**Kick-off memo: overbed table**

Hospital wards and home-care services need a rolling overbed table. It is pushed up to the bed from one side, and its tray reaches over the mattress so that the patient can eat, read and keep small things to hand. We plan for 1,000 a year.

**Fit**
- Beds are 900 to 1,000 mm wide, with 120 mm clear underneath.
- The tray measures at least 800 x 350 mm overall and reaches at least 600 mm in from its support.
- The table parks in a bay of 1,000 x 600 mm, whichever way it was last pushed.
- It weighs at most 15 kg, since home-care staff lift it into vans.

**Height**
- The tray's top edge comes down to 950 mm or lower, and rises at least 300 mm from its lowest setting. Any height between can be had to within 30 mm.
- One carer sets it with the tray empty. Releasing takes at most 40 N, and moving the tray at most 60 N. The tray must not drop when let go, or catch a finger under it at the bottom.

**Loads**
- 22 kg spread evenly.
- Separately, it stays upright with 9 kg at the tray's free end, or with a 200 N hand on the middle of either long edge.
- The release survives a 100 N knock.
- The free end has at most 8 mm of sideways play in all.

**Care**
- A spilled litre stays on the tray.
- The top is wiped with mild detergent several times a day, so it has no joints or fixings to hold dirt. Nothing needs greasing.

**Money and means**
We make hospital furniture, mostly from steel tube. Aim for a factory cost of 150 euros. Tooling for the whole product may cost 20,000 euros, which rules out any large mould or press tool.

# The design

**Standing up with the load out at one end**

The bed takes up one side, so the tray hangs from a support at the other. A column at each end would carry the tray as a simple beam, but it has to straddle a 1,000 mm bed and then misses the 1,000 mm parking bay. I use one column near one end and a low base that goes under the bed.

The tray is 900 x 400 mm. It reaches 694 mm past the column's face and 130 mm behind the column. With 9 kg (88 N) on the rim at the free end, 716 mm from the column's axis, and about 64 N of tray and arm centred 282 mm out, the column sees 88 x 716 + 64 x 282 = 81 Nm. The 22 kg spread evenly gives 79 Nm. I size the column for 81.

The base is a flat H, 720 x 480 mm: two feet and a spine of 38.1 mm square tube with a 1.9 mm wall. Bed clearance settles the castors. A 50 mm wheel gives a castor 61 mm high, and the base's top lies at 100.6 mm. A 75 mm wheel with the same headroom would bring it to 125.6 mm, over the limit of 120.

The bay settles the feet. A braked castor's pedal sweeps 68 mm round its swivel, so the base needs about 566 mm of width. Feet 540 mm long would need 626. With the castors turned inward, the wheels still stand 193 mm from the centreline, and a hand on the rim presses at 184, so it cannot tip the table.

A hand can also lean on the rim behind the column. With a foot right under the column, about 175 N there would tip the table, and a leaning hand can give 200. So that foot stands 80 mm further back, and tipping takes 134 x 276 / 75 = 490 N. The column is welded to the spine alone, and that joint needs a proof load.

Without brakes, the table could roll away from a patient who leans on it to get up. So the two castors at the column, where a carer's foot reaches them, are braked ones, though they cost more.

The spine is weakest where a 20 mm hole lets the gas spring through. With 22 kg spread on the tray, the far wheels carry up to 179 N, 590 mm from the hole. Less 10 Nm for the base's own weight, that bends the spine by 96 Nm. Taken without the column's help, it sees 96,000 / 1,937 = 50 MPa there.

**Letting go of an 80 N top**

The column telescopes. Round tubes would need a key to stop the tray swinging, so I take rectangular ones: 76.2 x 38.1 x 1.2 outside and 60 x 30 x 1.5 inside, wide faces in the plane of the overhang. The inner one is stainless 304, left bright, since paint would wear off in the guide. At its peg holes it sees 81,000 / 3,255 = 25 MPa. The outer one is mild steel and sees 81,000 / 5,338 = 15 MPa at its foot.

A lockable gas spring would give any height, but its valve would hold the patient's load, and it adds a release head and linkage to the cost. Being within 30 mm is enough, so a spring-loaded pin drops into one of eight holes at 50 mm pitch. That gives 850 to 1,200 mm.

With the pin out, the carer would be holding 80 N in one hand. A coil spring that changes by only 12 N over 350 mm has a rate of 0.034 N/mm. To push with 70 N it must be squeezed by about 2 m, and the column is 0.69 m long. So a plain gas spring stands inside the inner column, rod down: 70 N extended, about 82 N at the bottom by estimate. It balances the top, and the pin carries the rest.

If the gas is lost, the pin takes 216 + 80, say 300 N. The inner tube's wall presses on it 3.6 mm from its support, so its 5.75 mm nose sees 300 x 3.6 / 18.7 = 58 MPa. The pin is C45 steel. Its coil spring gives 13 N seated and 27 N pulled.

**Taking out the play**

An acetal guide in the column's mouth and four acetal shoes on the inner tube carry the overhang as a couple. At full height they are about 273 mm apart, so each side takes 81,000 / 273 = 300 N. Acetal on steel needs no grease.

Stock tube varies, and the tray's end multiplies any play. With 0.2 mm a side at the mouth, the inner tube turns on its 54 mm flat and the end swings 2 x 0.4 / 54 x 732 = 11 mm. So two nylon-tipped screws in the column's back close the play to 0.05 mm a side, which leaves about 3 mm. The shoes' own play lets the tray rock by another 2 mm at full height.

The lower shoes guide, and the upper pair meets the mouth guide as the top stop. Going down, the inner tube lands on the base with 25 mm left for fingers above the guide.

**A top without a joint**

An injection mould for the tray would take more than the tooling budget. A laminated board with an added rim leaves joints on top. I vacuum-form two shells from 3 mm ABS, a tray and a flat pan, with generous radii and at least 3 degrees of draft, and shut a 12 mm plywood board between them. The board takes the screws, which a formed skin cannot. The seam opens downward, 8 mm above the skirt's edge, and is filled with elastic polyurethane. The glue on the board is elastic too, because ABS and plywood grow differently: 900 x 0.000075 x 20 = 1.4 mm over 20 degrees.

Below the board, three 25 x 4 mm straps lie across a 38.1 x 25.4 mm arm. A 200 N hand, 184 mm from the centreline, puts 200 x 294 / 220 = 267 N on the nearer row of screws. Shared evenly by three straps, that is 89 N at 91 mm, or 121 MPa. The middle strap takes more than its third, and alone it would see 364 MPa, over the 235 at which S235 yields. So its share must be worked out before release, the strap thickened if need be, and a proof load must settle it. A 4 mm pad between arm and inner tube leads the moment into the arm's side walls, since the tube is 30 mm wide and the arm 38.1.

**Making and assembling it**

Tubes are sawn, drilled in jigs and welded, and all but the stainless one are powder-coated. Their walls are too thin to tap, so they carry weld nuts and rivet nuts. Boss, pin and the barrel that closes the boss are turned. Guide and shoes are our only injection mouldings, in two small moulds without slides. Castors, gas spring, ball knob, plugs, nuts and screws are bought.

1. Weld and coat the frame, then set the rivet nuts and castors.
2. Weld the arm, straps, pad and inner tube, and coat them with the tube masked. Slide on the guide, plug in the shoes and screw in the gas spring.
3. Lower this riser into the column, steer the rod's stud through the spine and fit its nut.
4. Press the riser down 10 mm and screw the guide fast. Fit the pin unit and set the play screws.
5. Glue the shells over the board, fill the seam and screw the top to the straps from below.

**Check against the brief**

- Tray 900 x 400 mm, reach 685 mm even from the screw head on the column's side: met.
- Under the bed: met, 100.6 mm.
- Bay: met, 900 x 566 mm with the castors at their worst.
- Mass: about 13.7 kg by estimate; to be weighed.
- Height: met, 850 mm, rising 350, any height to within 26 mm including the pin's play.
- Release: 27 N from the spring alone; friction to be tested.
- Moving the tray: 25 to 50 N down by estimate, pressed at its middle; pressed at the free end, it jams near the top once friction passes 273 / (2 x 716) = 0.19, and dry acetal on steel has about 0.2, so the tubes must overlap more there; to be tested.
- Staying put: at the top the gas spring is 10 N short, and friction must hold that; to be tested.
- Finger room: not shown. The nominal 25 mm is just the EN 349 minimum for a finger, so the outer column must be shortened by the cutting and welding tolerances.
- 22 kg: the highest stress worked out is 58 MPa, in the lock pin with the gas lost; welds and glue await a proof load.
- 9 kg at the free end: met. The centre of mass lies about 362 mm inside the worst wheel line and the load 155 outside, so it tips at 134 x 362 / 155 = 313 N.
- Hand on the long edge: met for tipping; the middle strap's share is still to be worked out, and the straps and the column's joint with the spine await a proof load.
- Knock: 105 MPa at the pin's thread relief; the welded boss is to be tested.
- Sideways play: met, about 5 mm, if the screws are set properly.
- Spill: met; a litre stands 4 mm deep behind a 13 mm rim.
- Cleaning and grease: met; the top is one skin, and the guides run dry.
- Cost: neither the 150 euros nor the 20,000 for tooling is costed yet; both need quotes. Stock tube, formed shells and the stepped lock serve it.

The brakes need a trial before release. A 200 N hand on the free end leaves only (134 x 362 - 200 x 155) / 638 = 27 N on the braked wheels, so the table may still slide away from a patient who leans there. The two far castors must have brakes as well, worked from the column because a carer's foot can't reach them under the bed. These aren't in the model yet.

I accept two other weak spots. The column's bore is uncoated, though drained. The play screws need a careful fitter. One hazard stays open. For service, the table must be set to its top hole before the guide screws or the rod's nut come off, because the gas spring pushes the riser up. The table needs a warning that says so, and the model has none.

design.py (build123d, millimetres) builds the pieces and their assembly, and ends with product, the parts list, where each made piece names the folder of its shop programs. Its other words: bodies: what moves as one, the first standing still; joins: how the copies of a body hold; joints: a tree, each at 0 in the pose drawn; after: joints that move first; holds_by: the pair that keeps a setting, or hand, or load; stops: copies that meet at the end of a range; rolls: how it runs on the floor; springs: their two ends; order: each copy with the way it comes from, and how far; show: about six seconds of the product at work; along: threaded on before the wire is fixed; in_place: wound, tied or threaded where it sits; carries: the load of its use; yearly: how many are made in a year; spec: the ratings, loads, sizes and flows of such a product.

FILE: design.py
"""Overbed table: a closed ABS tray on a pin-set, gas-sprung telescopic column, over an H-base on four castors."""
from math import asin, cos, degrees, radians, tan

from build123d import *


# Tray
TRAY_L, TRAY_W, TRAY_R = 900, 400, 75
TRAY_TOP, TRAY_OVERHANG = 850, 130  # rim above the floor at the lowest setting; reach behind the column
HOLLOW_R, BELLY_R, END_TAPER = 3000, 9000, 4  # the patient's edge is hollow, the other bows out, and the ends lean in
RIM_W, RIM_H, RIM_R, RIM_INNER_R, WELL_R = 32, 13, 16, 10, 4
WELL_DRAFT, SKIRT_DRAFT = 15, 3
SHELL_H, SKIRT_EDGE_R = 35, 1  # the skirt covers the whole edge, and drips below the seam
TRAY_WALL = 2.5  # both shells are formed from one batch of 3 mm sheet, and shrink alike
PAN_H, PAN_R, LAP_H, LAP_GAP = 15, 3, 12, 2  # the bottom is a flat pan that laps inside the skirt, in 2 to 3 of elastic glue
SPACER_R, SPACER_BLEND, SPACER_PLAY, WEEP_D = 10, 5, 0.5, 3  # flutes in the pan's wall centre it in the skirt, which flexes over them
BOARD_T, BOARD_INSET = 12, 15.5  # the plywood core stays 4 clear of the pan's corner radius and 7 of its wall

# Base
TUBE, TUBE_R = 38.1, 2.5  # 1 1/2 inch square
TUBE_WALL = 1.9  # 14 gauge
BASE_L, BASE_W = 720, 480
FOOT_BACK = 80  # the base's reach behind the column, against a hand on the rim there
CAP_T = 1.5
CASTOR_INSET = 25  # swivel axis from the end of the foot
DRAIN_D, DRAIN_X = 5, 33  # through the spine, from the column's axis

# Column
COLUMN_W, COLUMN_WALL = 76.2, 1.2  # 3 x 1 1/2 inch; 18 gauge wall, its seam mid-back in the guide's window
INNER_W, INNER_D, INNER_WALL, INNER_R = 60, 30, 1.5, 3
STROKE, HOLE_PITCH, HOLE_D, HOLE_DEBURR = 350, 50, 7.5, 0.2  # the holes are too small for a fingertip
FINGER_GAP = 25  # stays open under the pad when the inner column stands on the base
ARM_L, ARM_H = 700, 25.4  # 1 1/2 x 1 inch
PAD_L, PAD_W, PAD_T = 90, 50, 4  # welded all round, the pad spreads the column's moment into the arm's side walls
STRAP_L, STRAP_W, STRAP_T, STRAP_PITCH, STRAPS = 260, 25, 4, 320, 3
STRAP_HOLE_PITCH, STRAP_HOLE_D = 220, 8  # the holes' play takes up the welding tolerance

# Counterbalance: a bought gas spring, rod down and screwed fast at both ends, carries the 80 N top
GAS_FORCE, GAS_STROKE, GAS_L = 70, 370, 1077  # extended, between its shoulders; 10 of stroke to spare at either stop
GAS_TUBE_D, GAS_TUBE_L, GAS_ROD_D, GAS_ROD_L, GAS_PLAY = 18, 700, 8, 410, 0.2
GAS_STUD_D, GAS_STUD_PITCH, GAS_STUD_L, GAS_COLLAR_D, GAS_COLLAR_T = 6, 1, 8, 14, 3  # M6 x 8, the rod's with a collar
LIFT_X = 15  # from the column's axis, clear of the pin's nose and the sliders' pegs
GAS_HOLE_D, ROD_HOLE_D = 20, 6.6  # the tube dips through the spine's upper wall, and the rod stands on the lower one

# Guides
GUIDE_WALL, RIB_T, RIB_PITCH, ROOT_R, DRAFT = 2.4, 1.5, 18, 0.6, 0.5
GUIDE_L, FLANGE_T, FLANGE_PLAY = 20, 3, 1
SEAT_PLAY, RUN_PLAY = 0.8, 0.4  # the guide's room for the tolerances of the outer and the inner tube
GIB_PITCH, GIB_PLAY = 36, 0.05  # two screws in the back wall close that room, to this play a side
WINDOW_W = 44  # in both long walls: clears the boss's weld, the tube's seam and those screws
GUIDE_SCREW_DROP, GUIDE_HOLE_D = 10, 7  # the screws seat on weld nuts, and their ends pin the guide
SLIDER_H, SLIDER_LEG, SLIDER_RISE = 40, 12, 25
SIDE_PLAY, BACK_PLAY, LEG_PLAY = 0.4, 0.55, 0.2  # a side; the tray's overhang takes up the play at the sliders' backs
PEG_HOLE_D, PEG_PLAY, PEG_L, PEG_CORE_D = 8, 0.2, 4, 4

# Height lock
PIN_Z = 741
BOSS_D, BOSS_L = 20, 28
BOSS_FLANGE_D, BOSS_FLANGE_T = 28, 2.5  # spreads a knock on the knob over the column's thin wall
BOSS_FLOOR, BOSS_BORE, BOSS_THREAD_L, BOSS_HOLE_D, SPIGOT_PLAY = 4, 14.5, 16, 12, 0.2
PIN_BORE, NOSE_BORE, PIN_PLAY, PIN_TRAVEL = 8, 6, 0.25, 8
NOSE_L, NOSE_LEAD, COLLAR_D, COLLAR_T = 14, 1, 13.5, 2.5  # pulled, the nose is 2 clear of the inner column
PIN_THREAD_PITCH, PIN_THREAD_L, PIN_RELIEF_D, PIN_RELIEF_W, PIN_CHAMFER = 1, 8, 4.6, 1.5, 0.7
BARREL_THREAD, BARREL_PITCH, BARREL_RELIEF_D, BARREL_RELIEF_W = 16, 1.5, 13.8, 2.5  # M16 x 1.5
BARREL_AF, BARREL_HEAD, BARREL_CHAMFER, POCKET_D, POCKET_L = 19, 6, 1, 12, 11
SPRING_D, SPRING_WIRE, SPRING_COILS, SPRING_FREE = 11.4, 1, 5, 26  # 13 N seated, 27 N pulled
KNOB_GAP, EDGE_BREAK = 0.5, 0.5

# Bought parts
KNOB_D, KNOB_H = 25, 22.5  # DIN 319 E25
KNOB_THREAD, KNOB_DEPTH, KNOB_BUSH_D, KNOB_BUSH_L = 6, 9, 9, 10.5  # M6 brass insert
WHEEL_D, WHEEL_CORE_D, CASTOR_H, CASTOR_TRAIL = 50, 40, 61, 22
HOOD_R, HOOD_T, HOOD_BOSS_D = 30, 3.5, 28
PEDAL_L, PEDAL_W, PEDAL_T = 14, 30, 4  # the brake's, out from the hood
WHEEL_W, WHEEL_GAP, AXLE_D, AXLE_L, CASTOR_PLAY = 16, 16, 6, 40, 0.2
STEM_D, STEM_PITCH, STEM_L, STEM_AF, STEM_SEAT, SWIVEL_L = 8, 1.25, 15, 13, 3, 20  # M8 x 15
NUT_HOLE_D, NUT_BODY_D, NUT_HEAD_D, NUT_HEAD_T, NUT_THREAD_L = 11, 10.9, 16, 1.5, 8  # knurled M8 rivet nut
NUT_L = 14.4  # as set (18 as sold), without the collar that folds out behind the wall
TRAY_SCREW_D, TRAY_SCREW_PITCH, TRAY_SCREW_L = 6, 1, 16  # ISO 7380 M6 x 16
WASHER_D, WASHER_BORE, WASHER_T = 12, 6.4, 1.6  # ISO 7089 M6
TEE_H, TEE_FLANGE_D, TEE_T, TEE_BARREL_D = 12, 19, 1.3, 7.7  # tee nut M6 x 12
TEE_HOLE_D, TEE_SEAT_D, TEE_SEAT_DEPTH = 8, 20, 1.5  # sunk below the board's glue face
GUIDE_SCREW_D, GUIDE_SCREW_PITCH, GUIDE_SCREW_L = 6, 1, 10  # ISO 7380 M6 x 10
GIB_L, GIB_KEY, GIB_SOCKET, TIP_D, TIP_OUT, TIP_L = 10, 3, 3.5, 3, 1.6, 3  # M6 set screw with nylon tip
WELD_NUT_AF, WELD_NUT_H, WELD_NUT_PILOT, WELD_NUT_HOLE_D = 11, 5, 0.75, 8  # DIN 929 M6
ROD_NUT_AF, ROD_NUT_H = 10, 5.2  # ISO 4032 M6
PLUG_HEAD, PLUG_L, PLUG_SKIN = 5, 17, 1.6  # plug for the arm's tube

# Worked out
FOOT_L, SPINE_L = BASE_W - 2 * CAP_T, BASE_L - 2 * TUBE
FOOT_X = (TUBE / 2 - FOOT_BACK, BASE_L - FOOT_BACK - TUBE / 2)
SPINE_X = BASE_L / 2 - FOOT_BACK
CASTOR_Y = BASE_W / 2 - CASTOR_INSET
AXLE_DROP = CASTOR_H - WHEEL_D / 2
BASE_Z = CASTOR_H + NUT_HEAD_T
COLUMN_X, COLUMN_Z = COLUMN_W / 2, BASE_Z + TUBE
TRAY_X = TRAY_L / 2 - TRAY_OVERHANG
BOARD_Z = TRAY_TOP - RIM_H - TRAY_WALL - BOARD_T
STRAP_Z = BOARD_Z - TRAY_WALL
SKIRT_INSET = TRAY_WALL + (STRAP_Z + PAN_H - TRAY_TOP + SHELL_H) * tan(radians(SKIRT_DRAFT))  # its inner face, at the pan's lip
ARM_Z = STRAP_Z - STRAP_T - ARM_H
PAD_Z = ARM_Z - PAD_T
MOUTH_Z = PAD_Z - FINGER_GAP - FLANGE_T
COLUMN_L, INNER_L = MOUTH_Z - COLUMN_Z, PAD_Z - COLUMN_Z
BORE_W, BORE_D = COLUMN_W - 2 * COLUMN_WALL, TUBE - 2 * COLUMN_WALL
SPINE_ROD_X, SPINE_DRAIN_X = COLUMN_X + LIFT_X - SPINE_X, COLUMN_X + DRAIN_X - SPINE_X
PIN_D, NOSE_D = PIN_BORE - PIN_PLAY, NOSE_BORE - PIN_PLAY
LOCK_HOLES = [PIN_Z - COLUMN_Z - lift for lift in range(0, STROKE + 1, HOLE_PITCH)]  # at either stop the pin is centred on its hole
PEG_HOLES = (SLIDER_RISE, COLUMN_L - GUIDE_L - STROKE - SLIDER_H / 2)  # the upper pair is the pull-out stop
SLIDER_BACK = (BORE_W - INNER_W) / 2 - BACK_PLAY
GIB_X = (-GIB_PITCH / 2, GIB_PITCH / 2)
STRAP_X = [(k - (STRAPS - 1) / 2) * STRAP_PITCH for k in range(STRAPS)]
TRAY_SCREWS = [(x, side * STRAP_HOLE_PITCH / 2) for x in STRAP_X for side in (-1, 1)]
BARREL_L = BOSS_L - BOSS_FLOOR - COLLAR_T - PIN_TRAVEL  # its end stops the collar
PIN_SHOULDER = BOSS_L + BARREL_HEAD + KNOB_GAP - BOSS_FLOOR
SPRING_L = PIN_TRAVEL + POCKET_L

UP = (Align.CENTER, Align.CENTER, Align.MIN)
DOWN = (Align.CENTER, Align.CENTER, Align.MAX)


def tube_section(width=TUBE, depth=TUBE, wall=TUBE_WALL, radius=TUBE_R):
    with BuildSketch() as section:
        RectangleRounded(width, depth, radius)
        RectangleRounded(width - 2 * wall, depth - 2 * wall, radius - wall, mode=Mode.SUBTRACT)
    return section.sketch


def tray_outline(inset):
    """The tray's plan, set in all round: four round corners, the hollow edge toward the patient and the bowed one opposite."""
    near_x, far_y, radius = TRAY_L / 2 - TRAY_R, TRAY_W / 2 - TRAY_R, TRAY_R - inset
    bow = degrees(asin(near_x / (BELLY_R - TRAY_R)))
    near_y = (BELLY_R - TRAY_R) * (1 - cos(radians(bow))) - far_y
    far_x = near_x - (far_y - near_y) * tan(radians(END_TAPER))
    lean = degrees(asin(far_x / (HOLLOW_R + TRAY_R)))
    with BuildSketch() as outline:
        with BuildLine():
            near_right = CenterArc((near_x, near_y), radius, 270 + bow, 90 - bow + END_TAPER)
            far_right = CenterArc((far_x, far_y), radius, END_TAPER, 90 + lean - END_TAPER)
            far_left = CenterArc((-far_x, far_y), radius, 90 - lean, 90 + lean - END_TAPER)
            near_left = CenterArc((-near_x, near_y), radius, 180 - END_TAPER, 90 - bow + END_TAPER)
            Line(near_right @ 1, far_right @ 0)
            RadiusArc(far_right @ 1, far_left @ 0, HOLLOW_R + inset)
            Line(far_left @ 1, near_left @ 0)
            RadiusArc(near_left @ 1, near_right @ 0, inset - BELLY_R)
        make_face()
    return outline.sketch


def tray_form(skin):
    """The solid under the tray's show face (skin 0), or that far below it; the skirt ends on z = 0."""
    top = SHELL_H - skin
    with BuildPart() as form:
        extrude(tray_outline(skin), amount=top, taper=SKIRT_DRAFT)
        with BuildSketch(Plane.XY.offset(top)):
            add(tray_outline(RIM_W - skin * tan(radians(45 - WELL_DRAFT / 2))))
        extrude(amount=-RIM_H, taper=WELL_DRAFT, mode=Mode.SUBTRACT)
        fillet(form.faces().filter_by(Plane.XY).sort_by(Axis.Z)[1].edges(), WELL_R + skin)
        fillet(form.faces().sort_by(Axis.Z)[-1].inner_wires()[0].edges(), RIM_INNER_R - skin)
        fillet(form.faces().filter_by(Plane.XY).sort_by(Axis.Z)[-1].outer_wire().edges(), RIM_R - skin)
    return form.part


def make_tray():
    with BuildPart() as tray:
        add(tray_form(0))
        add(tray_form(TRAY_WALL), mode=Mode.SUBTRACT)
        fillet(tray.faces().sort_by(Axis.Z)[0].outer_wire().edges(), SKIRT_EDGE_R)
    return tray.part


def spacers():
    """The centres of the pan's flutes, two to a side, those of the tray's ends first."""
    sides = tray_outline(SKIRT_INSET + SPACER_PLAY + SPACER_R).edges().sort_by(SortBy.LENGTH)[-4:]
    return [side @ along for side in sides for along in (1 / 3, 2 / 3)]


def pan_plan(skin):
    centres = spacers()
    with BuildSketch() as plan:
        add(tray_outline(SKIRT_INSET + LAP_GAP + skin))
        with Locations(*centres):
            Circle(SPACER_R - skin)
        fillet([v for v in plan.vertices() if any(v.distance_to(at) < 2 * SPACER_R for at in centres)], SPACER_BLEND + skin)
    return plan.sketch


def pan_form(skin):
    """The solid under the pan's outer face (skin 0), or that far below it; its lip is on z = 0."""
    with BuildPart() as form:
        extrude(pan_plan(skin), amount=PAN_H - skin, taper=SKIRT_DRAFT)
        fillet(form.faces().sort_by(Axis.Z)[-1].edges(), PAN_R + TRAY_WALL - skin)
    return form.part


def make_tray_bottom():
    """Turned over in the product, it shuts the core in; a weep hole in each flute of its ends drains it."""
    with BuildPart() as bottom:
        add(pan_form(0))
        add(pan_form(TRAY_WALL), mode=Mode.SUBTRACT)
        with Locations(*TRAY_SCREWS):
            Hole(TEE_HOLE_D / 2)
        with Locations(*spacers()[:4]):
            Hole(WEEP_D / 2)
    return bottom.part


def make_seam_glue():
    """The bond line between skirt and pan, gunned in from the underside and smoothed; z = 0 is its open face."""
    with BuildPart() as glue:
        extrude(tray_outline(SKIRT_INSET - LAP_H * tan(radians(SKIRT_DRAFT))), amount=LAP_H, taper=SKIRT_DRAFT)
        add(Pos(0, 0, LAP_H) * Rot(0, 180, 0) * pan_form(0), mode=Mode.SUBTRACT)
    return glue.part


def make_tray_board():
    with BuildPart() as board:
        extrude(tray_outline(BOARD_INSET), amount=BOARD_T)
        with Locations(*[(x, y, BOARD_T) for x, y in TRAY_SCREWS]):
            CounterBoreHole(TEE_HOLE_D / 2, TEE_SEAT_D / 2, TEE_SEAT_DEPTH)
    return board.part


def make_foot():
    with BuildPart() as foot:
        with BuildSketch(Plane.XZ):
            add(tube_section())
        extrude(amount=FOOT_L / 2, both=True)
        with GridLocations(0, 2 * CASTOR_Y, 1, 2):  # rivet nuts, in the underside
            Cylinder(NUT_HOLE_D / 2, TUBE, align=DOWN, mode=Mode.SUBTRACT)
    return foot.part


def make_spine():
    with BuildPart() as spine:
        with BuildSketch(Plane.YZ):
            add(tube_section())
        extrude(amount=SPINE_L / 2, both=True)
        with Locations((SPINE_ROD_X, 0)):
            Cylinder(GAS_HOLE_D / 2, TUBE, align=UP, mode=Mode.SUBTRACT)
            Hole(ROD_HOLE_D / 2)
        with Locations((SPINE_DRAIN_X, 0)):
            Hole(DRAIN_D / 2)
    return spine.part


def make_end_cap():
    with BuildPart() as cap:
        with BuildSketch():
            RectangleRounded(TUBE, TUBE, TUBE_R)
        extrude(amount=CAP_T)
    return cap.part


def make_outer_column():
    with BuildPart() as column:
        extrude(tube_section(COLUMN_W, wall=COLUMN_WALL), amount=COLUMN_L)
        with BuildSketch(Plane.XZ), Locations((0, PIN_Z - COLUMN_Z)):  # locates the boss
            Circle(BOSS_HOLE_D / 2)
        extrude(amount=TUBE, mode=Mode.SUBTRACT)
        with BuildSketch(Plane.YZ), Locations((0, COLUMN_L - GUIDE_SCREW_DROP)):
            Circle(WELD_NUT_HOLE_D / 2)
        extrude(amount=COLUMN_W, both=True, mode=Mode.SUBTRACT)
        with BuildSketch(Plane.XZ), Locations(*[(x, COLUMN_L - GUIDE_SCREW_DROP) for x in GIB_X]):
            Circle(WELD_NUT_HOLE_D / 2)
        extrude(amount=-TUBE, mode=Mode.SUBTRACT)
    return column.part


def make_inner_column():
    with BuildPart() as column:
        extrude(tube_section(INNER_W, INNER_D, INNER_WALL, INNER_R), amount=INNER_L)
        with Locations(Plane.XZ.offset(INNER_D / 2)), Locations(*[(0, z) for z in LOCK_HOLES]):
            CounterSinkHole(HOLE_D / 2, HOLE_D / 2 + HOLE_DEBURR, depth=2 * INNER_WALL, counter_sink_angle=90)
        with BuildSketch(Plane.YZ), Locations(*[(0, z) for z in PEG_HOLES]):
            Circle(PEG_HOLE_D / 2)
        extrude(amount=INNER_W, both=True, mode=Mode.SUBTRACT)
    return column.part


def make_arm():
    with BuildPart() as arm:
        with BuildSketch(Plane.YZ):
            add(tube_section(depth=ARM_H))
        extrude(amount=ARM_L / 2, both=True)
    return arm.part


def make_pad():
    with BuildPart() as pad:
        Box(PAD_L, PAD_W, PAD_T, align=UP)
        with Locations((LIFT_X, 0)):  # locates the gas spring's weld nut
            Hole(WELD_NUT_HOLE_D / 2)
    return pad.part


def make_strap():
    with BuildPart() as strap:
        Box(STRAP_W, STRAP_L, STRAP_T, align=DOWN)
        with GridLocations(0, STRAP_HOLE_PITCH, 1, 2):
            Hole(STRAP_HOLE_D / 2)
    return strap.part


def make_mouth_guide(drilled=True):
    """A sleeve that hangs by its flange in the column's mouth. The gib screws press the inner column on its front wall,
    and the tray's overhang on its right-hand ribs, so all its play lies at the back and on the left."""
    width, depth, run_w, run_d = BORE_W - SEAT_PLAY, BORE_D - SEAT_PLAY, INNER_W + RUN_PLAY, INNER_D + RUN_PLAY
    seat, run = SEAT_PLAY / 2, RUN_PLAY / 2 - GIB_PLAY
    with BuildPart() as guide:
        with BuildSketch(), Locations((seat, -seat)):
            RectangleRounded(width, depth, TUBE_R)
        extrude(amount=-GUIDE_L, taper=DRAFT)
        with BuildSketch() as bore:
            with Locations((seat, run)):
                Rectangle(width - 2 * GUIDE_WALL, run_d)
            with Locations((-run, 0)), GridLocations((run_w + width) / 2, RIB_PITCH, 2, 2):
                Rectangle((width - run_w) / 2, RIB_T, mode=Mode.SUBTRACT)
            fillet(bore.vertices().group_by(Axis.X)[0] + bore.vertices().group_by(Axis.X)[-1], 2 * ROOT_R)
        extrude(amount=-GUIDE_L, taper=-DRAFT, mode=Mode.SUBTRACT)
        with BuildSketch():
            Rectangle(WINDOW_W, TUBE)
        extrude(amount=-GUIDE_L, taper=-DRAFT, mode=Mode.SUBTRACT)
        with BuildSketch():
            RectangleRounded(COLUMN_W, TUBE, TUBE_R)
            RectangleRounded(INNER_W + FLANGE_PLAY, INNER_D + FLANGE_PLAY, INNER_R, mode=Mode.SUBTRACT)
        extrude(amount=FLANGE_T)
        fillet(guide.faces().sort_by(Axis.Z)[-1].edges(), 1)
        if drilled:
            with BuildSketch(Plane.YZ), Locations((0, -GUIDE_SCREW_DROP)):
                Circle(GUIDE_HOLE_D / 2)
            extrude(amount=COLUMN_W, both=True, mode=Mode.SUBTRACT)
    return guide.part


def make_slider():
    """A shoe astride the inner column's narrow face, which is z = 0; x runs along the column."""
    width, gap, root = BORE_D - 2 * SIDE_PLAY, INNER_D + 2 * LEG_PLAY, SLIDER_BACK - GUIDE_WALL
    under_back = Plane.XY.offset(root)
    with BuildPart() as slider:
        with BuildSketch(under_back):
            Rectangle(SLIDER_H, width)
        extrude(amount=GUIDE_WALL)
        fillet(slider.faces().sort_by(Axis.Z)[-1].edges(), 1.2)
        with BuildSketch(under_back):  # legs
            Rectangle(SLIDER_H, width)
            Rectangle(SLIDER_H, gap, mode=Mode.SUBTRACT)
        extrude(amount=-root - SLIDER_LEG, taper=DRAFT)
        with BuildSketch(under_back), GridLocations(0, RIB_PITCH, 1, 2):
            Rectangle(SLIDER_H, RIB_T)
        extrude(amount=-root, taper=DRAFT)
        with BuildSketch(under_back):  # peg
            Circle((PEG_HOLE_D - PEG_PLAY) / 2)
            Circle(PEG_CORE_D / 2, mode=Mode.SUBTRACT)
        extrude(amount=-root - PEG_L)
        roots = slider.edges().filter_by_position(Axis.Z, root - 0.01, root + 0.01).filter_by_position(Axis.Y, -gap / 2 - 0.01, gap / 2 + 0.01)
        fillet(roots.filter_by_position(Axis.X, -SLIDER_H / 4, SLIDER_H / 4), ROOT_R)
    return slider.part


def make_boss():
    """z = 0 is the flange's face, which lies on the column and is welded round its rim."""
    with BuildPart() as boss:
        Cylinder(BOSS_D / 2, BOSS_L, align=UP)
        chamfer(boss.edges().sort_by(Axis.Z)[-1], EDGE_BREAK)
        Cylinder(BOSS_FLANGE_D / 2, BOSS_FLANGE_T, align=UP)
        Cylinder((BOSS_HOLE_D - SPIGOT_PLAY) / 2, COLUMN_WALL, align=DOWN)
        with Locations((0, 0, BOSS_L)):
            CounterBoreHole(NOSE_BORE / 2, BOSS_BORE / 2, BOSS_L - BOSS_FLOOR)
            Cylinder(BARREL_THREAD / 2, BOSS_THREAD_L, align=DOWN, mode=Mode.SUBTRACT)
    return boss.part

def make_barrel():
    """z = 0 is the underside of the hexagon."""
    with BuildPart() as barrel:
        with BuildSketch():
            RegularPolygon(BARREL_AF / 2, 6, major_radius=False)
        extrude(amount=BARREL_HEAD)
        with Locations((0, 0, BARREL_HEAD)):  # 30 degree chamfer on the corners
            Cone(BARREL_AF / 2 + BARREL_HEAD / tan(radians(30)), BARREL_AF / 2, BARREL_HEAD, align=DOWN, mode=Mode.INTERSECT)
        Cylinder(BARREL_RELIEF_D / 2, BARREL_RELIEF_W, align=DOWN)
        with Locations((0, 0, -BARREL_L)):
            Cylinder(BARREL_THREAD / 2, BARREL_L - BARREL_RELIEF_W, align=UP)
            chamfer(barrel.edges().sort_by(Axis.Z)[0], BARREL_CHAMFER)
            Cylinder(POCKET_D / 2, POCKET_L, align=UP, mode=Mode.SUBTRACT)
        Hole(PIN_BORE / 2)
    return barrel.part

def make_lock_pin():
    """z = 0 is the collar's seat; the nose points to -z."""
    with BuildPart() as pin:
        Cylinder(NOSE_D / 2, NOSE_L, align=DOWN)
        chamfer(pin.edges().sort_by(Axis.Z)[0], NOSE_LEAD)
        Cylinder(COLLAR_D / 2, COLLAR_T, align=UP)
        Cylinder(PIN_D / 2, PIN_SHOULDER, align=UP)
        Cylinder(PIN_RELIEF_D / 2, PIN_SHOULDER + PIN_RELIEF_W, align=UP)
        with Locations((0, 0, PIN_SHOULDER + PIN_RELIEF_W)):
            Cylinder(KNOB_THREAD / 2, PIN_THREAD_L - PIN_RELIEF_W, align=UP)
        chamfer(pin.edges().sort_by(Axis.Z)[-1], PIN_CHAMFER)
    return pin.part


def make_spring():
    with BuildPart() as spring:
        Cylinder(SPRING_D / 2, SPRING_L, align=UP)
        Hole(SPRING_D / 2 - SPRING_WIRE)
    return spring.part


def make_gas_spring_tube():
    """z = 0 is its stud's shoulder. Its other end stands out of the inner column, to be screwed in by."""
    with BuildPart() as tube:
        Cylinder(GAS_TUBE_D / 2, GAS_TUBE_L, align=DOWN)
        fillet(tube.edges().filter_by(GeomType.CIRCLE), 2)
        Cylinder(GAS_STUD_D / 2, GAS_STUD_L, align=UP)
        with Locations((0, 0, -GAS_TUBE_L)):
            Cylinder((GAS_ROD_D + GAS_PLAY) / 2, GAS_ROD_L, align=UP, mode=Mode.SUBTRACT)
    return tube.part


def make_gas_spring_rod():
    """z = 0 is its stud's shoulder."""
    with BuildPart() as rod:
        Cylinder(GAS_ROD_D / 2, GAS_ROD_L, align=UP)
        Cylinder(GAS_COLLAR_D / 2, GAS_COLLAR_T, align=UP)
        Cylinder(GAS_STUD_D / 2, GAS_STUD_L, align=DOWN)
        chamfer(rod.edges().sort_by(Axis.Z)[0], 0.6 * GAS_STUD_PITCH)
    return rod.part


def make_rod_nut():
    with BuildPart() as nut:
        with BuildSketch():
            RegularPolygon(ROD_NUT_AF / 2, 6, major_radius=False)
        extrude(amount=ROD_NUT_H)
        Hole(GAS_STUD_D / 2)
    return nut.part


def make_knob():
    with BuildPart() as knob:
        with Locations((0, 0, KNOB_H - KNOB_D / 2)):
            Sphere(KNOB_D / 2)
        split(bisect_by=Plane.XY)
        Cylinder(KNOB_THREAD / 2, KNOB_DEPTH, align=UP, mode=Mode.SUBTRACT)
        add(make_knob_insert(), mode=Mode.SUBTRACT)
    return knob.part


def make_knob_insert():
    with BuildPart() as insert:
        Cylinder(KNOB_BUSH_D / 2, KNOB_BUSH_L, align=UP)
        Cylinder(KNOB_THREAD / 2, KNOB_DEPTH, align=UP, mode=Mode.SUBTRACT)
        with Locations((0, 0, KNOB_BUSH_L / 2)):  # the groove that the ball is moulded into
            Torus(KNOB_BUSH_D / 2, 0.6, mode=Mode.SUBTRACT)
    return insert.part


def make_rivet_nut():
    with BuildPart() as nut:
        Cylinder(NUT_HEAD_D / 2, NUT_HEAD_T, align=UP)
        Cylinder(NUT_BODY_D / 2, NUT_L - NUT_HEAD_T, align=DOWN)
        with Locations((0, 0, NUT_HEAD_T)):
            CounterBoreHole(STEM_D / 2, STEM_D / 2 + 0.5, NUT_L - NUT_THREAD_L)
    return nut.part


def make_castor_stem():
    with BuildPart() as stem:
        Cylinder(STEM_D / 2, STEM_L, align=UP)
        chamfer(stem.edges().sort_by(Axis.Z)[-1], 1)
        with BuildSketch():
            RegularPolygon(STEM_AF / 2, 6, major_radius=False)
        extrude(amount=-STEM_SEAT)
        Cylinder(STEM_D / 2, STEM_SEAT + SWIVEL_L, align=DOWN)
    return stem.part


def make_castor_hood(braked=False):
    """Hood, swivel boss and axle; z = 0 is the stem's seat, and the wheels trail toward +x."""
    axle = Location((CASTOR_TRAIL, 0, -AXLE_DROP), (90, 0, 0))
    with BuildPart() as hood:
        with BuildSketch(Plane.XZ), Locations((CASTOR_TRAIL, -AXLE_DROP)):
            Circle(HOOD_R)
            Rectangle(2 * HOOD_R, HOOD_R, align=(Align.CENTER, Align.MAX), mode=Mode.SUBTRACT)
            Rectangle(HOOD_R, WHEEL_CORE_D / 2, align=(Align.MAX, Align.MIN), mode=Mode.SUBTRACT)  # open at the leading side
        extrude(amount=WHEEL_GAP / 2 + WHEEL_W, both=True)
        fillet(hood.edges().filter_by(GeomType.CIRCLE), 1.5)
        with BuildPart() as boss:
            with Locations((0, 0, -STEM_SEAT - CASTOR_PLAY)):
                Cylinder(HOOD_BOSS_D / 2, AXLE_DROP - STEM_SEAT - CASTOR_PLAY, align=DOWN)
            fillet(boss.edges().sort_by(Axis.Z)[0], 10)
        with Locations(axle):
            with Locations((0, 0, WHEEL_GAP / 2 + WHEEL_W), (0, 0, -WHEEL_GAP / 2 - WHEEL_W)):  # room for the wheels
                Cylinder(HOOD_R - HOOD_T, 2 * (WHEEL_W + CASTOR_PLAY), mode=Mode.SUBTRACT)
            Cylinder(2 * AXLE_D, WHEEL_GAP - 2 * CASTOR_PLAY)
            Cylinder(AXLE_D / 2, AXLE_L)
        Cylinder((STEM_D + CASTOR_PLAY) / 2, STEM_SEAT + SWIVEL_L + CASTOR_PLAY, align=DOWN, mode=Mode.SUBTRACT)
        if braked:  # the pedal; the works behind it are left out
            with Locations((CASTOR_TRAIL + HOOD_R - HOOD_T / 2, 0, PEDAL_T - AXLE_DROP)):
                Box(PEDAL_L + HOOD_T / 2, PEDAL_W, PEDAL_T, align=(Align.MIN, Align.CENTER, Align.MIN))
    return hood.part


def make_braked_hood():
    return make_castor_hood(braked=True)


def make_castor_wheel():
    with BuildPart() as wheel:
        Cylinder(WHEEL_CORE_D / 2, WHEEL_W, align=UP)
        fillet(wheel.edges().sort_by(Axis.Z)[-1], 1)
        Cylinder((AXLE_D + CASTOR_PLAY) / 2, (AXLE_L - WHEEL_GAP) / 2 + CASTOR_PLAY, align=UP, mode=Mode.SUBTRACT)
    return wheel.part


def make_castor_tyre():
    with BuildPart() as tyre:
        Cylinder(WHEEL_D / 2, WHEEL_W - 1, align=UP)
        fillet(tyre.edges().filter_by(GeomType.CIRCLE), 2)
        Hole(WHEEL_CORE_D / 2)
    return tyre.part


def make_tee_nut():
    with BuildPart() as nut:  # the four prongs that bite into the plywood and keep it from turning are left out
        Cylinder(TEE_FLANGE_D / 2, TEE_T, align=UP)
        Cylinder(TEE_BARREL_D / 2, TEE_H - TEE_T, align=DOWN)
        Hole(TRAY_SCREW_D / 2)
    return nut.part


def make_washer():
    with BuildPart() as washer:
        Cylinder(WASHER_D / 2, WASHER_T, align=UP)
        Hole(WASHER_BORE / 2)
    return washer.part


def make_weld_nut():
    with BuildPart() as nut:
        with BuildSketch():
            RegularPolygon(WELD_NUT_AF / 2, 6, major_radius=False)
        extrude(amount=WELD_NUT_H)
        Cylinder((WELD_NUT_HOLE_D - 0.1) / 2, WELD_NUT_PILOT, align=DOWN)
        Hole(GUIDE_SCREW_D / 2)
    return nut.part


def make_gib_tip():
    with BuildPart() as tip:
        Cylinder(TIP_D / 2, TIP_L, align=UP)
    return tip.part


def make_gib_screw():
    """z = 0 is the end of its tip."""
    with BuildPart() as screw:
        with Locations((0, 0, GIB_L)):
            Cylinder(GUIDE_SCREW_D / 2, GIB_L - TIP_OUT, align=DOWN)
        chamfer(screw.edges().filter_by(GeomType.CIRCLE), 0.6 * GUIDE_SCREW_PITCH)
        add(make_gib_tip(), mode=Mode.SUBTRACT)
        with BuildSketch(Plane.XY.offset(GIB_L)):
            RegularPolygon(GIB_KEY / 2, 6, major_radius=False)
        extrude(amount=-GIB_SOCKET, mode=Mode.SUBTRACT)
    return screw.part


def make_arm_plug():
    with BuildPart() as plug:  # the ribs on its shank are left out
        with BuildSketch():
            RectangleRounded(ARM_H, TUBE, TUBE_R)
        extrude(amount=PLUG_HEAD)
        fillet(plug.faces().sort_by(Axis.Z)[-1].edges(), 2)
        with BuildSketch():
            RectangleRounded(ARM_H - 2 * TUBE_WALL, TUBE - 2 * TUBE_WALL, TUBE_R - TUBE_WALL)
            offset(amount=-PLUG_SKIN, mode=Mode.SUBTRACT)
        extrude(amount=-PLUG_L)
    return plug.part


def button_screw(d, length, head_d=10.5, key=4):
    """ISO 7380; z = 0 is under the head."""
    head_h = 0.55 * d
    with BuildPart() as screw:
        Cylinder(head_d / 2, head_h, align=UP)
        fillet(screw.edges().sort_by(Axis.Z)[-1], 0.85 * head_h)
        Cylinder(d / 2, length, align=DOWN)
        with BuildSketch(Plane.XY.offset(head_h)):
            RegularPolygon(key / 2, 6, major_radius=False)
        extrude(amount=-0.6 * head_h, mode=Mode.SUBTRACT)
    return screw.part


def make_tray_screw():
    return button_screw(TRAY_SCREW_D, TRAY_SCREW_L)


def make_guide_screw():
    return button_screw(GUIDE_SCREW_D, GUIDE_SCREW_L)


CASTORS = [(x, side * CASTOR_Y) for x in FOOT_X for side in (-1, 1)]
FRONT, BACK, LEFT, RIGHT, OVER = Rot(90, 0, 0), Rot(-90, 0, 0), Rot(0, -90, 0), Rot(0, 90, 0), Rot(180, 0, 0)


def on_lock(out):
    """A place on the lock pin's axis, so far in front of the column."""
    return Pos(COLUMN_X, -TUBE / 2 - out, PIN_Z) * FRONT


if __name__ == "__main__":
    foot, cap, strap, slider = make_foot(), make_end_cap(), make_strap(), make_slider()
    nut, stem, hood, wheel, tyre = make_rivet_nut(), make_castor_stem(), make_castor_hood(), make_castor_wheel(), make_castor_tyre()
    braked_hood = make_braked_hood()
    tray_screw, washer, tee_nut, guide_screw, weld_nut = make_tray_screw(), make_washer(), make_tee_nut(), make_guide_screw(), make_weld_nut()
    gib_screw, gib_tip, plug = make_gib_screw(), make_gib_tip(), make_arm_plug()
    nut_seats = [Pos(COLUMN_X, 0, MOUTH_Z - GUIDE_SCREW_DROP) * way * Pos(0, 0, COLUMN_W / 2) for way in (LEFT, RIGHT)]
    gib_seats = [Pos(COLUMN_X + x, TUBE / 2, MOUTH_Z - GUIDE_SCREW_DROP) * BACK for x in GIB_X]
    gibs = [seat * Pos(0, 0, GIB_PLAY - (TUBE - INNER_D) / 2) for seat in gib_seats]
    gas_seat = Pos(COLUMN_X + LIFT_X, 0, PAD_Z) * OVER
    hubs = [Pos(x + CASTOR_TRAIL, y, WHEEL_D / 2) * way * Pos(0, 0, WHEEL_GAP / 2) for x, y in CASTORS for way in (FRONT, BACK)]
    assembly = Compound(children=[
        Pos(SPINE_X, 0, BASE_Z + TUBE / 2) * make_spine(),  # Spine-1
        *[Pos(x, 0, BASE_Z + TUBE / 2) * foot for x in FOOT_X],  # Foot
        *[Pos(x, 0, BASE_Z + TUBE / 2) * way * Pos(0, 0, FOOT_L / 2) * cap for x in FOOT_X for way in (FRONT, BACK)],  # End cap
        *[Pos(x, y, BASE_Z) * OVER * nut for x, y in CASTORS],  # Rivet nut
        *[Pos(x, y, CASTOR_H) * stem for x, y in CASTORS],  # Castor stem
        *[Pos(x, y, CASTOR_H) * braked_hood for x, y in CASTORS[:2]],  # Braked hood
        *[Pos(x, y, CASTOR_H) * hood for x, y in CASTORS[2:]],  # Castor hood
        *[hub * wheel for hub in hubs],  # Castor wheel
        *[hub * tyre for hub in hubs],  # Castor tyre
        Pos(COLUMN_X, 0, COLUMN_Z) * make_outer_column(),  # Outer column-1
        Pos(COLUMN_X, 0, MOUTH_Z) * make_mouth_guide(),  # Mouth guide-1
        *[seat * weld_nut for seat in (*nut_seats, *gib_seats, gas_seat)],  # Weld nut
        *[seat * Pos(0, 0, WELD_NUT_H) * guide_screw for seat in nut_seats],  # Guide screw
        *[gib * gib_screw for gib in gibs],  # Gib screw
        *[gib * gib_tip for gib in gibs],  # Gib tip
        Pos(COLUMN_X + LIFT_X, 0, PAD_Z - WELD_NUT_H) * make_gas_spring_tube(),  # Gas spring tube-1
        Pos(COLUMN_X + LIFT_X, 0, BASE_Z + TUBE_WALL) * make_gas_spring_rod(),  # Gas spring rod-1
        Pos(COLUMN_X + LIFT_X, 0, BASE_Z) * OVER * make_rod_nut(),  # Rod nut-1
        on_lock(0) * make_boss(),  # Boss-1
        on_lock(BOSS_FLOOR) * make_lock_pin(),  # Lock pin-1
        on_lock(BOSS_FLOOR + COLLAR_T) * make_spring(),  # Spring-1
        on_lock(BOSS_L) * make_barrel(),  # Barrel-1
        on_lock(BOSS_FLOOR + PIN_SHOULDER) * make_knob(),  # Knob-1
        on_lock(BOSS_FLOOR + PIN_SHOULDER) * make_knob_insert(),  # Knob insert-1
        Pos(COLUMN_X, 0, COLUMN_Z) * make_inner_column(),  # Inner column-1
        *[Pos(COLUMN_X, 0, COLUMN_Z + z) * way * Pos(0, 0, INNER_W / 2) * slider for z in PEG_HOLES for way in (LEFT, RIGHT)],  # Slider
        Pos(COLUMN_X, 0, PAD_Z) * make_pad(),  # Pad-1
        Pos(TRAY_X, 0, ARM_Z + ARM_H / 2) * make_arm(),  # Arm-1
        *[Pos(TRAY_X, 0, ARM_Z + ARM_H / 2) * way * Pos(0, 0, ARM_L / 2) * plug for way in (LEFT, RIGHT)],  # Arm plug
        *[Pos(TRAY_X + x, 0, STRAP_Z) * strap for x in STRAP_X],  # Strap
        *[Pos(TRAY_X + x, y, STRAP_Z - STRAP_T) * OVER * washer for x, y in TRAY_SCREWS],  # Washer
        *[Pos(TRAY_X + x, y, STRAP_Z - STRAP_T - WASHER_T) * OVER * tray_screw for x, y in TRAY_SCREWS],  # Tray screw
        *[Pos(TRAY_X + x, y, BOARD_Z + BOARD_T - TEE_SEAT_DEPTH) * tee_nut for x, y in TRAY_SCREWS],  # Tee nut
        Pos(TRAY_X, 0, BOARD_Z) * make_tray_board(),  # Tray board-1
        Pos(TRAY_X, 0, STRAP_Z + PAN_H) * Rot(0, 180, 0) * make_tray_bottom(),  # Tray bottom-1
        Pos(TRAY_X, 0, TRAY_TOP - SHELL_H) * make_tray(),  # Tray-1
        Pos(TRAY_X, 0, STRAP_Z + PAN_H - LAP_H) * make_seam_glue(),  # Seam glue-1
    ])


def copies(name, *numbers):
    return [f"{name}-{n}" for n in numbers]


CREAM, CASTOR = "#c4c6ae paint", "twin-wheel castor 50 with soft tread, M8 x 15, 40 kg, two of the four with brake"
KNOB = "ball knob with brass insert DIN 319 E25, M6, black"
GIB = "set screw with nylon tip M6 x 10, socket 3"
GAS = f"gas spring {GAS_ROD_D}/{GAS_TUBE_D}, stroke {GAS_STROKE}, length {GAS_L}, {GAS_FORCE} N, M6 studs, damped to 0.2 m/s over its whole stroke"
PUSH = 250
FIXINGS = range(1, len(TRAY_SCREWS) + 1)
WHEELS = [(2 * n - k, n, x, y) for n, (x, y) in enumerate(CASTORS, 1) for k in (1, 0)]
HOODS = [*copies("Braked hood", 1, 2), *copies("Castor hood", 1, 2)]  # the column's two castors come first

product = {
    "name": "Overbed table",
    "yearly": 1000,
    "pieces": {
        "Tray": {"folder": "tray", "material": "ABS", "finish": "#86a3a3 plastic"},
        "Tray bottom": {"folder": "tray_bottom", "material": "ABS", "finish": "#86a3a3 plastic"},
        "Tray board": {"folder": "tray_board", "material": "plywood", "finish": "plywood"},
        "Spine": {"folder": "spine", "material": "mild steel S235", "finish": CREAM},
        "Foot": {"folder": "foot", "material": "mild steel S235", "finish": CREAM},
        "End cap": {"folder": "end_cap", "material": "steel DC01", "finish": CREAM},
        "Outer column": {"folder": "outer_column", "material": "mild steel S235", "finish": CREAM},
        "Inner column": {"folder": "inner_column", "material": "stainless steel 304", "finish": "stainless steel"},
        "Arm": {"folder": "arm", "material": "mild steel S235", "finish": CREAM},
        "Pad": {"folder": "pad", "material": "mild steel S235", "finish": CREAM},
        "Strap": {"folder": "strap", "material": "mild steel S235", "finish": CREAM},
        "Mouth guide": {"folder": "mouth_guide", "material": "acetal (POM)", "finish": "black plastic"},
        "Slider": {"folder": "slider", "material": "acetal (POM)", "finish": "black plastic"},
        "Boss": {"folder": "boss", "material": "mild steel S235", "finish": CREAM,
                 "threads": [{"male": False, "d": BARREL_THREAD, "pitch": BARREL_PITCH, "from": [0, 0, BOSS_L], "to": [0, 0, BOSS_L - BOSS_THREAD_L]}]},
        "Barrel": {"folder": "barrel", "material": "free-cutting steel 11SMnPb30", "finish": "zinc steel",
                   "threads": [{"male": True, "d": BARREL_THREAD, "pitch": BARREL_PITCH, "from": [0, 0, -BARREL_RELIEF_W], "to": [0, 0, -BARREL_L]}]},
        "Lock pin": {"folder": "lock_pin", "material": "steel C45", "finish": "zinc steel"},
        "Spring": {"folder": "spring", "material": "spring steel", "finish": "steel"},
        "Gas spring tube": {"bought": GAS, "material": "mild steel S235", "finish": "black paint", "grams": 330,
                            "threads": [{"male": True, "d": GAS_STUD_D, "pitch": GAS_STUD_PITCH, "from": [0, 0, 0], "to": [0, 0, GAS_STUD_L]}]},
        "Gas spring rod": {"bought": GAS, "material": "steel C35", "finish": "chrome", "grams": 165,
                           "threads": [{"male": True, "d": GAS_STUD_D, "pitch": GAS_STUD_PITCH, "from": [0, 0, 0], "to": [0, 0, -GAS_STUD_L]}]},
        "Seam glue": {"bought": "elastic polyurethane adhesive sealant, as cured", "material": "polyurethane rubber", "finish": "grey rubber", "grams": 95},
        "Rod nut": {"bought": f"ISO4032 M{GAS_STUD_D}"},
        "Knob": {"bought": KNOB, "material": "phenolic plastic", "finish": "polished black plastic", "grams": 10.3},
        "Knob insert": {"bought": KNOB, "material": "brass", "finish": "brass", "grams": 3,
                        "threads": [{"male": False, "d": KNOB_THREAD, "pitch": PIN_THREAD_PITCH, "from": [0, 0, 0], "to": [0, 0, KNOB_DEPTH]}]},
        "Rivet nut": {"bought": "knurled steel rivet nut M8 with flat head, as set", "material": "zinc steel", "finish": "zinc steel", "grams": 6.7,
                      "threads": [{"male": False, "d": STEM_D, "pitch": STEM_PITCH, "from": [0, 0, NUT_HEAD_T - NUT_L + NUT_THREAD_L], "to": [0, 0, NUT_HEAD_T - NUT_L]}]},
        "Castor stem": {"bought": CASTOR, "material": "zinc steel", "finish": "zinc steel", "grams": 18,
                        "threads": [{"male": True, "d": STEM_D, "pitch": STEM_PITCH, "from": [0, 0, 0], "to": [0, 0, STEM_L]}]},
        "Castor hood": {"bought": CASTOR, "material": "PA6", "finish": "black plastic", "grams": 32},
        "Braked hood": {"bought": CASTOR, "material": "PA6", "finish": "black plastic", "grams": 40},
        "Castor wheel": {"bought": CASTOR, "material": "PA6", "finish": "black plastic", "grams": 12},
        "Castor tyre": {"bought": CASTOR, "material": "polyurethane", "finish": "#e8eaee plastic", "grams": 10},
        "Tray screw": {"bought": f"ISO7380 M{TRAY_SCREW_D}x{TRAY_SCREW_L}"},
        "Washer": {"bought": f"ISO7089 M{TRAY_SCREW_D}"},
        "Tee nut": {"bought": "drive-in steel tee nut M6 x 12", "material": "mild steel", "finish": "zinc steel", "grams": 4.4,
                    "threads": [{"male": False, "d": TRAY_SCREW_D, "pitch": TRAY_SCREW_PITCH, "from": [0, 0, TEE_T - TEE_H], "to": [0, 0, TEE_T]}]},
        "Guide screw": {"bought": f"ISO7380 M{GUIDE_SCREW_D}x{GUIDE_SCREW_L}"},

        "Gib screw": {"bought": GIB, "material": "steel, 45H", "finish": "black steel", "grams": 1.2,
                      "threads": [{"male": True, "d": GUIDE_SCREW_D, "pitch": GUIDE_SCREW_PITCH, "from": [0, 0, TIP_OUT], "to": [0, 0, GIB_L]}]},
        "Gib tip": {"bought": GIB, "material": "pa66", "finish": "white nylon", "grams": 0.024},
        "Arm plug": {"bought": "ribbed plug for tube 1 1/2 x 1 inch, 14 gauge", "material": "polyethylene", "finish": "black plastic", "grams": 7},
        "Weld nut": {"bought": "hexagon weld nut DIN 929 M6", "material": "mild steel", "finish": CREAM, "grams": 3,
                     "threads": [{"male": False, "d": GUIDE_SCREW_D, "pitch": GUIDE_SCREW_PITCH, "from": [0, 0, WELD_NUT_H], "to": [0, 0, -WELD_NUT_PILOT]}]},
    },
    "bodies": {
        "frame": ["Spine-1"],
        "top": ["Inner column-1", "Gas spring tube-1", "Weld nut-5", "Pad-1", "Arm-1", "Tray board-1", "Tray-1", "Tray bottom-1", "Seam glue-1",
                *copies("Arm plug", 1, 2), *copies("Strap", 1, 2, 3), *copies("Slider", 1, 2, 3, 4),
                *copies("Tray screw", *FIXINGS), *copies("Washer", *FIXINGS), *copies("Tee nut", *FIXINGS)],
        "pin": ["Lock pin-1", "Knob-1", "Knob insert-1"],
        **{f"hood {n}": [hood] for n, hood in enumerate(HOODS, 1)},
        **{f"wheel {w}": [f"Castor wheel-{w}", f"Castor tyre-{w}"] for w, *_ in WHEELS},
    },

    "joins": [  # TIG welds, with 309L filler at the stainless column; the weld nuts are projection-welded
        *[[other, "Spine-1", "weld"] for other in copies("Foot", 1, 2)],
        *[[f"End cap-{n}", foot, "weld"] for n, foot in enumerate(copies("Foot", 1, 1, 2, 2), 1)],
        *[["Outer column-1", other, "weld"] for other in ("Spine-1", "Boss-1", *copies("Weld nut", 1, 2, 3, 4))],
        *[["Arm-1", other, "weld"] for other in ("Pad-1", *copies("Strap", 1, 2, 3))],
        *[[other, "Pad-1", "weld"] for other in ("Weld nut-5", "Inner column-1")],
        *[[plug, "Arm-1", "press"] for plug in copies("Arm plug", 1, 2)],
        *[[f"Rivet nut-{n}", foot, "crimp"] for n, foot in enumerate(copies("Foot", 1, 1, 2, 2), 1)],  # set with a pulling tool
        *[[shell, "Tray board-1", "glue"] for shell in ("Tray-1", "Tray bottom-1")],  # elastic glue, its thickness left out
        *[[shell, "Seam glue-1", "glue"] for shell in ("Tray-1", "Tray bottom-1")],  # the lap takes up the board's and its glue's thickness
    ],
    "joints": [
        # the round pin can also spin, which does nothing
        {"name": "pull", "type": "slide", "on": "frame", "moves": "pin", "at": [COLUMN_X, -TUBE / 2, PIN_Z], "axis": [0, -1, 0], "range": [0, PIN_TRAVEL]},
        # the pin holds it at eight heights, one hole pitch apart, and the gas spring between them
        {"name": "lift", "type": "slide", "on": "frame", "moves": "top", "at": [COLUMN_X, 0, MOUTH_Z], "axis": [0, 0, 1],
         "range": [0, STROKE], "after": {"pull": PIN_TRAVEL}, "holds_by": ["Lock pin-1", "Inner column-1"]},
        *[{"name": f"swivel {n}", "type": "hinge", "on": "frame", "moves": f"hood {n}", "at": [x, y, CASTOR_H], "axis": [0, 0, 1]}
          for n, (x, y) in enumerate(CASTORS, 1)],
        *[{"name": f"axle {w}", "type": "hinge", "on": f"hood {n}", "moves": f"wheel {w}", "at": [x + CASTOR_TRAIL, y, WHEEL_D / 2], "axis": [0, 1, 0]}
          for w, n, x, y in WHEELS],
    ],
    "stops": [
        {"joint": "pull", "at": 0, "between": ["Lock pin-1", "Boss-1"]},
        {"joint": "pull", "at": PIN_TRAVEL, "between": ["Lock pin-1", "Barrel-1"]},
        {"joint": "lift", "at": 0, "between": ["Inner column-1", "Spine-1"]},
        {"joint": "lift", "at": STROKE, "between": ["Slider-3", "Mouth guide-1"]},
    ],
    "springs": [
        {"copy": "Spring-1", "from": ["pin", on_lock(BOSS_FLOOR + COLLAR_T).position], "to": ["frame", on_lock(BOSS_FLOOR + COLLAR_T + SPRING_L).position]},
    ],
    "rolls": {"along": [1, 0, 0], "wheels": [[f"axle {w}", f"Castor tyre-{w}"] for w, *_ in WHEELS]},
    "order": [  # both weldments are coated before anything is fitted, the stainless column masked; thread locker on all machine threads
        {"put": ["Spine-1"]},
        {"put": ["Foot-1"], "from": [-1, 0, 0], "travel": 50},
        {"put": ["Foot-2"], "from": [1, 0, 0], "travel": 50},
        {"put": copies("End cap", 1, 3), "from": [0, -1, 0], "travel": 20},
        {"put": copies("End cap", 2, 4), "from": [0, 1, 0], "travel": 20},
        {"group": "post", "steps": [
            {"put": ["Outer column-1"]},
            {"put": ["Weld nut-1"], "from": [-1, 0, 0], "travel": 20},
            {"put": ["Weld nut-2"], "from": [1, 0, 0], "travel": 20},
            {"put": copies("Weld nut", 3, 4), "from": [0, 1, 0], "travel": 20},
            {"put": ["Boss-1"], "from": [0, -1, 0], "travel": 30},
        ]},
        {"put": ["@post"], "from": [0, 0, 1], "travel": 20},
        {"put": copies("Rivet nut", 1, 2, 3, 4), "from": [0, 0, -1], "travel": 30},
        *[{"put": [f"Castor stem-{n}", HOODS[n - 1], *copies("Castor wheel", 2 * n - 1, 2 * n), *copies("Castor tyre", 2 * n - 1, 2 * n)],
           "from": [0, 0, -1], "travel": 30} for n in (1, 2, 3, 4)],
        {"group": "riser", "steps": [
            {"put": ["Arm-1"]},
            {"put": copies("Strap", 1, 2, 3), "from": [0, 0, 1], "travel": 20},
            {"put": ["Pad-1"], "from": [0, 0, -1], "travel": 20},
            {"put": ["Weld nut-5"], "from": [0, 0, -1], "travel": 20},
            {"put": ["Inner column-1"], "from": [0, 0, -1], "travel": 20},
            {"put": ["Arm plug-1"], "from": [-1, 0, 0], "travel": 30},
            {"put": ["Arm plug-2"], "from": [1, 0, 0], "travel": 30},
            {"put": ["Mouth guide-1"], "from": [0, 0, -1], "travel": INNER_L + 20},
            {"put": copies("Slider", 1, 3), "from": [-1, 0, 0], "travel": 30},
            {"put": copies("Slider", 2, 4), "from": [1, 0, 0], "travel": 30},
            {"put": ["Gas spring tube-1", "Gas spring rod-1"], "from": [0, 0, -1], "travel": GAS_TUBE_L + 20},  # extended, as it is sold
        ]},
        {"put": ["@riser"], "from": [0, 0, 1], "travel": GAS_L + 20},  # the rod's stud is steered into its hole from below
        {"put": ["Rod nut-1"], "from": [0, 0, -1], "travel": 20},  # from here on the riser is captive
        {"put": ["Guide screw-1"], "from": [-1, 0, 0], "travel": 20},  # with the riser pressed down by the spare stroke
        {"put": ["Guide screw-2"], "from": [1, 0, 0], "travel": 20},
        {"group": "plunger", "steps": [  # the nose is held in soft jaws while the knob is tightened
            {"put": ["Lock pin-1"]},
            {"put": ["Spring-1"], "from": [0, -1, 0], "travel": 50},
            {"put": ["Barrel-1"], "from": [0, -1, 0], "travel": 40},
            {"put": ["Knob-1", "Knob insert-1"], "from": [0, -1, 0], "travel": 20},
        ]},
        {"put": ["@plunger"], "from": [0, -1, 0], "travel": 60},
        *[{"put": [f"Gib screw-{n}", f"Gib tip-{n}"], "from": [0, 1, 0], "travel": 20} for n in (1, 2)],  # in until they touch, then 1/10 turn back
        {"group": "table top", "steps": [
            {"put": ["Tray board-1"]},
            {"put": copies("Tee nut", *FIXINGS), "from": [0, 0, 1], "travel": 20},
            {"put": ["Tray bottom-1"], "from": [0, 0, -1], "travel": 50},
            {"put": ["Tray-1"], "from": [0, 0, 1], "travel": 50},
            {"put": ["Seam glue-1"], "in_place": "poured"},
        ]},
        {"put": ["@table top"], "from": [0, 0, 1], "travel": 50},
        {"put": copies("Washer", *FIXINGS), "from": [0, 0, -1], "travel": 20},
        {"put": copies("Tray screw", *FIXINGS), "from": [0, 0, -1], "travel": 30},
    ],
    "show": [
        {"move": {"roll": -PUSH}, "seconds": 1.4},
        {"move": {"pull": PIN_TRAVEL}, "seconds": 0.4},
        {"move": {"lift": STROKE}, "seconds": 1.5},
        {"move": {"pull": 0}, "seconds": 0.4},
        {"move": {"roll": 2 * CASTOR_TRAIL - PUSH, **{f"swivel {n}": 180 for n in (1, 2, 3, 4)}}, "seconds": 0.7},
        {"move": {"pull": PIN_TRAVEL}, "seconds": 0.4},
        {"move": {"lift": 2 * HOLE_PITCH}, "seconds": 1},
        {"move": {"pull": 0}, "seconds": 0.4},
    ],
    "carries": [{"on": ["Tray-1"], "newtons": 216}],  # 22 kg, evenly spread
    "spec": {
        "size": [TRAY_L, BASE_W, TRAY_TOP],
        "loads": [
            {"on": "Tray-1", "newtons": 88, "way": [0, 0, -1], "at": [TRAY_X + TRAY_L / 2 - RIM_R, 0, TRAY_TOP]},  # 9 kg at the free end
            {"on": "Tray-1", "newtons": 200, "way": [0, 0, -1], "at": [TRAY_X, RIM_R - TRAY_W / 2, TRAY_TOP]},  # a hand leaning on the long edge
            {"on": "Knob-1", "newtons": 100, "way": [1, 0, 0], "at": on_lock(BOSS_FLOOR + PIN_SHOULDER + KNOB_H - KNOB_D / 2).position},  # a knock
            {"joint": "pull", "newtons": 150},
            {"joint": "lift", "newtons": 250},
        ],
    },
}
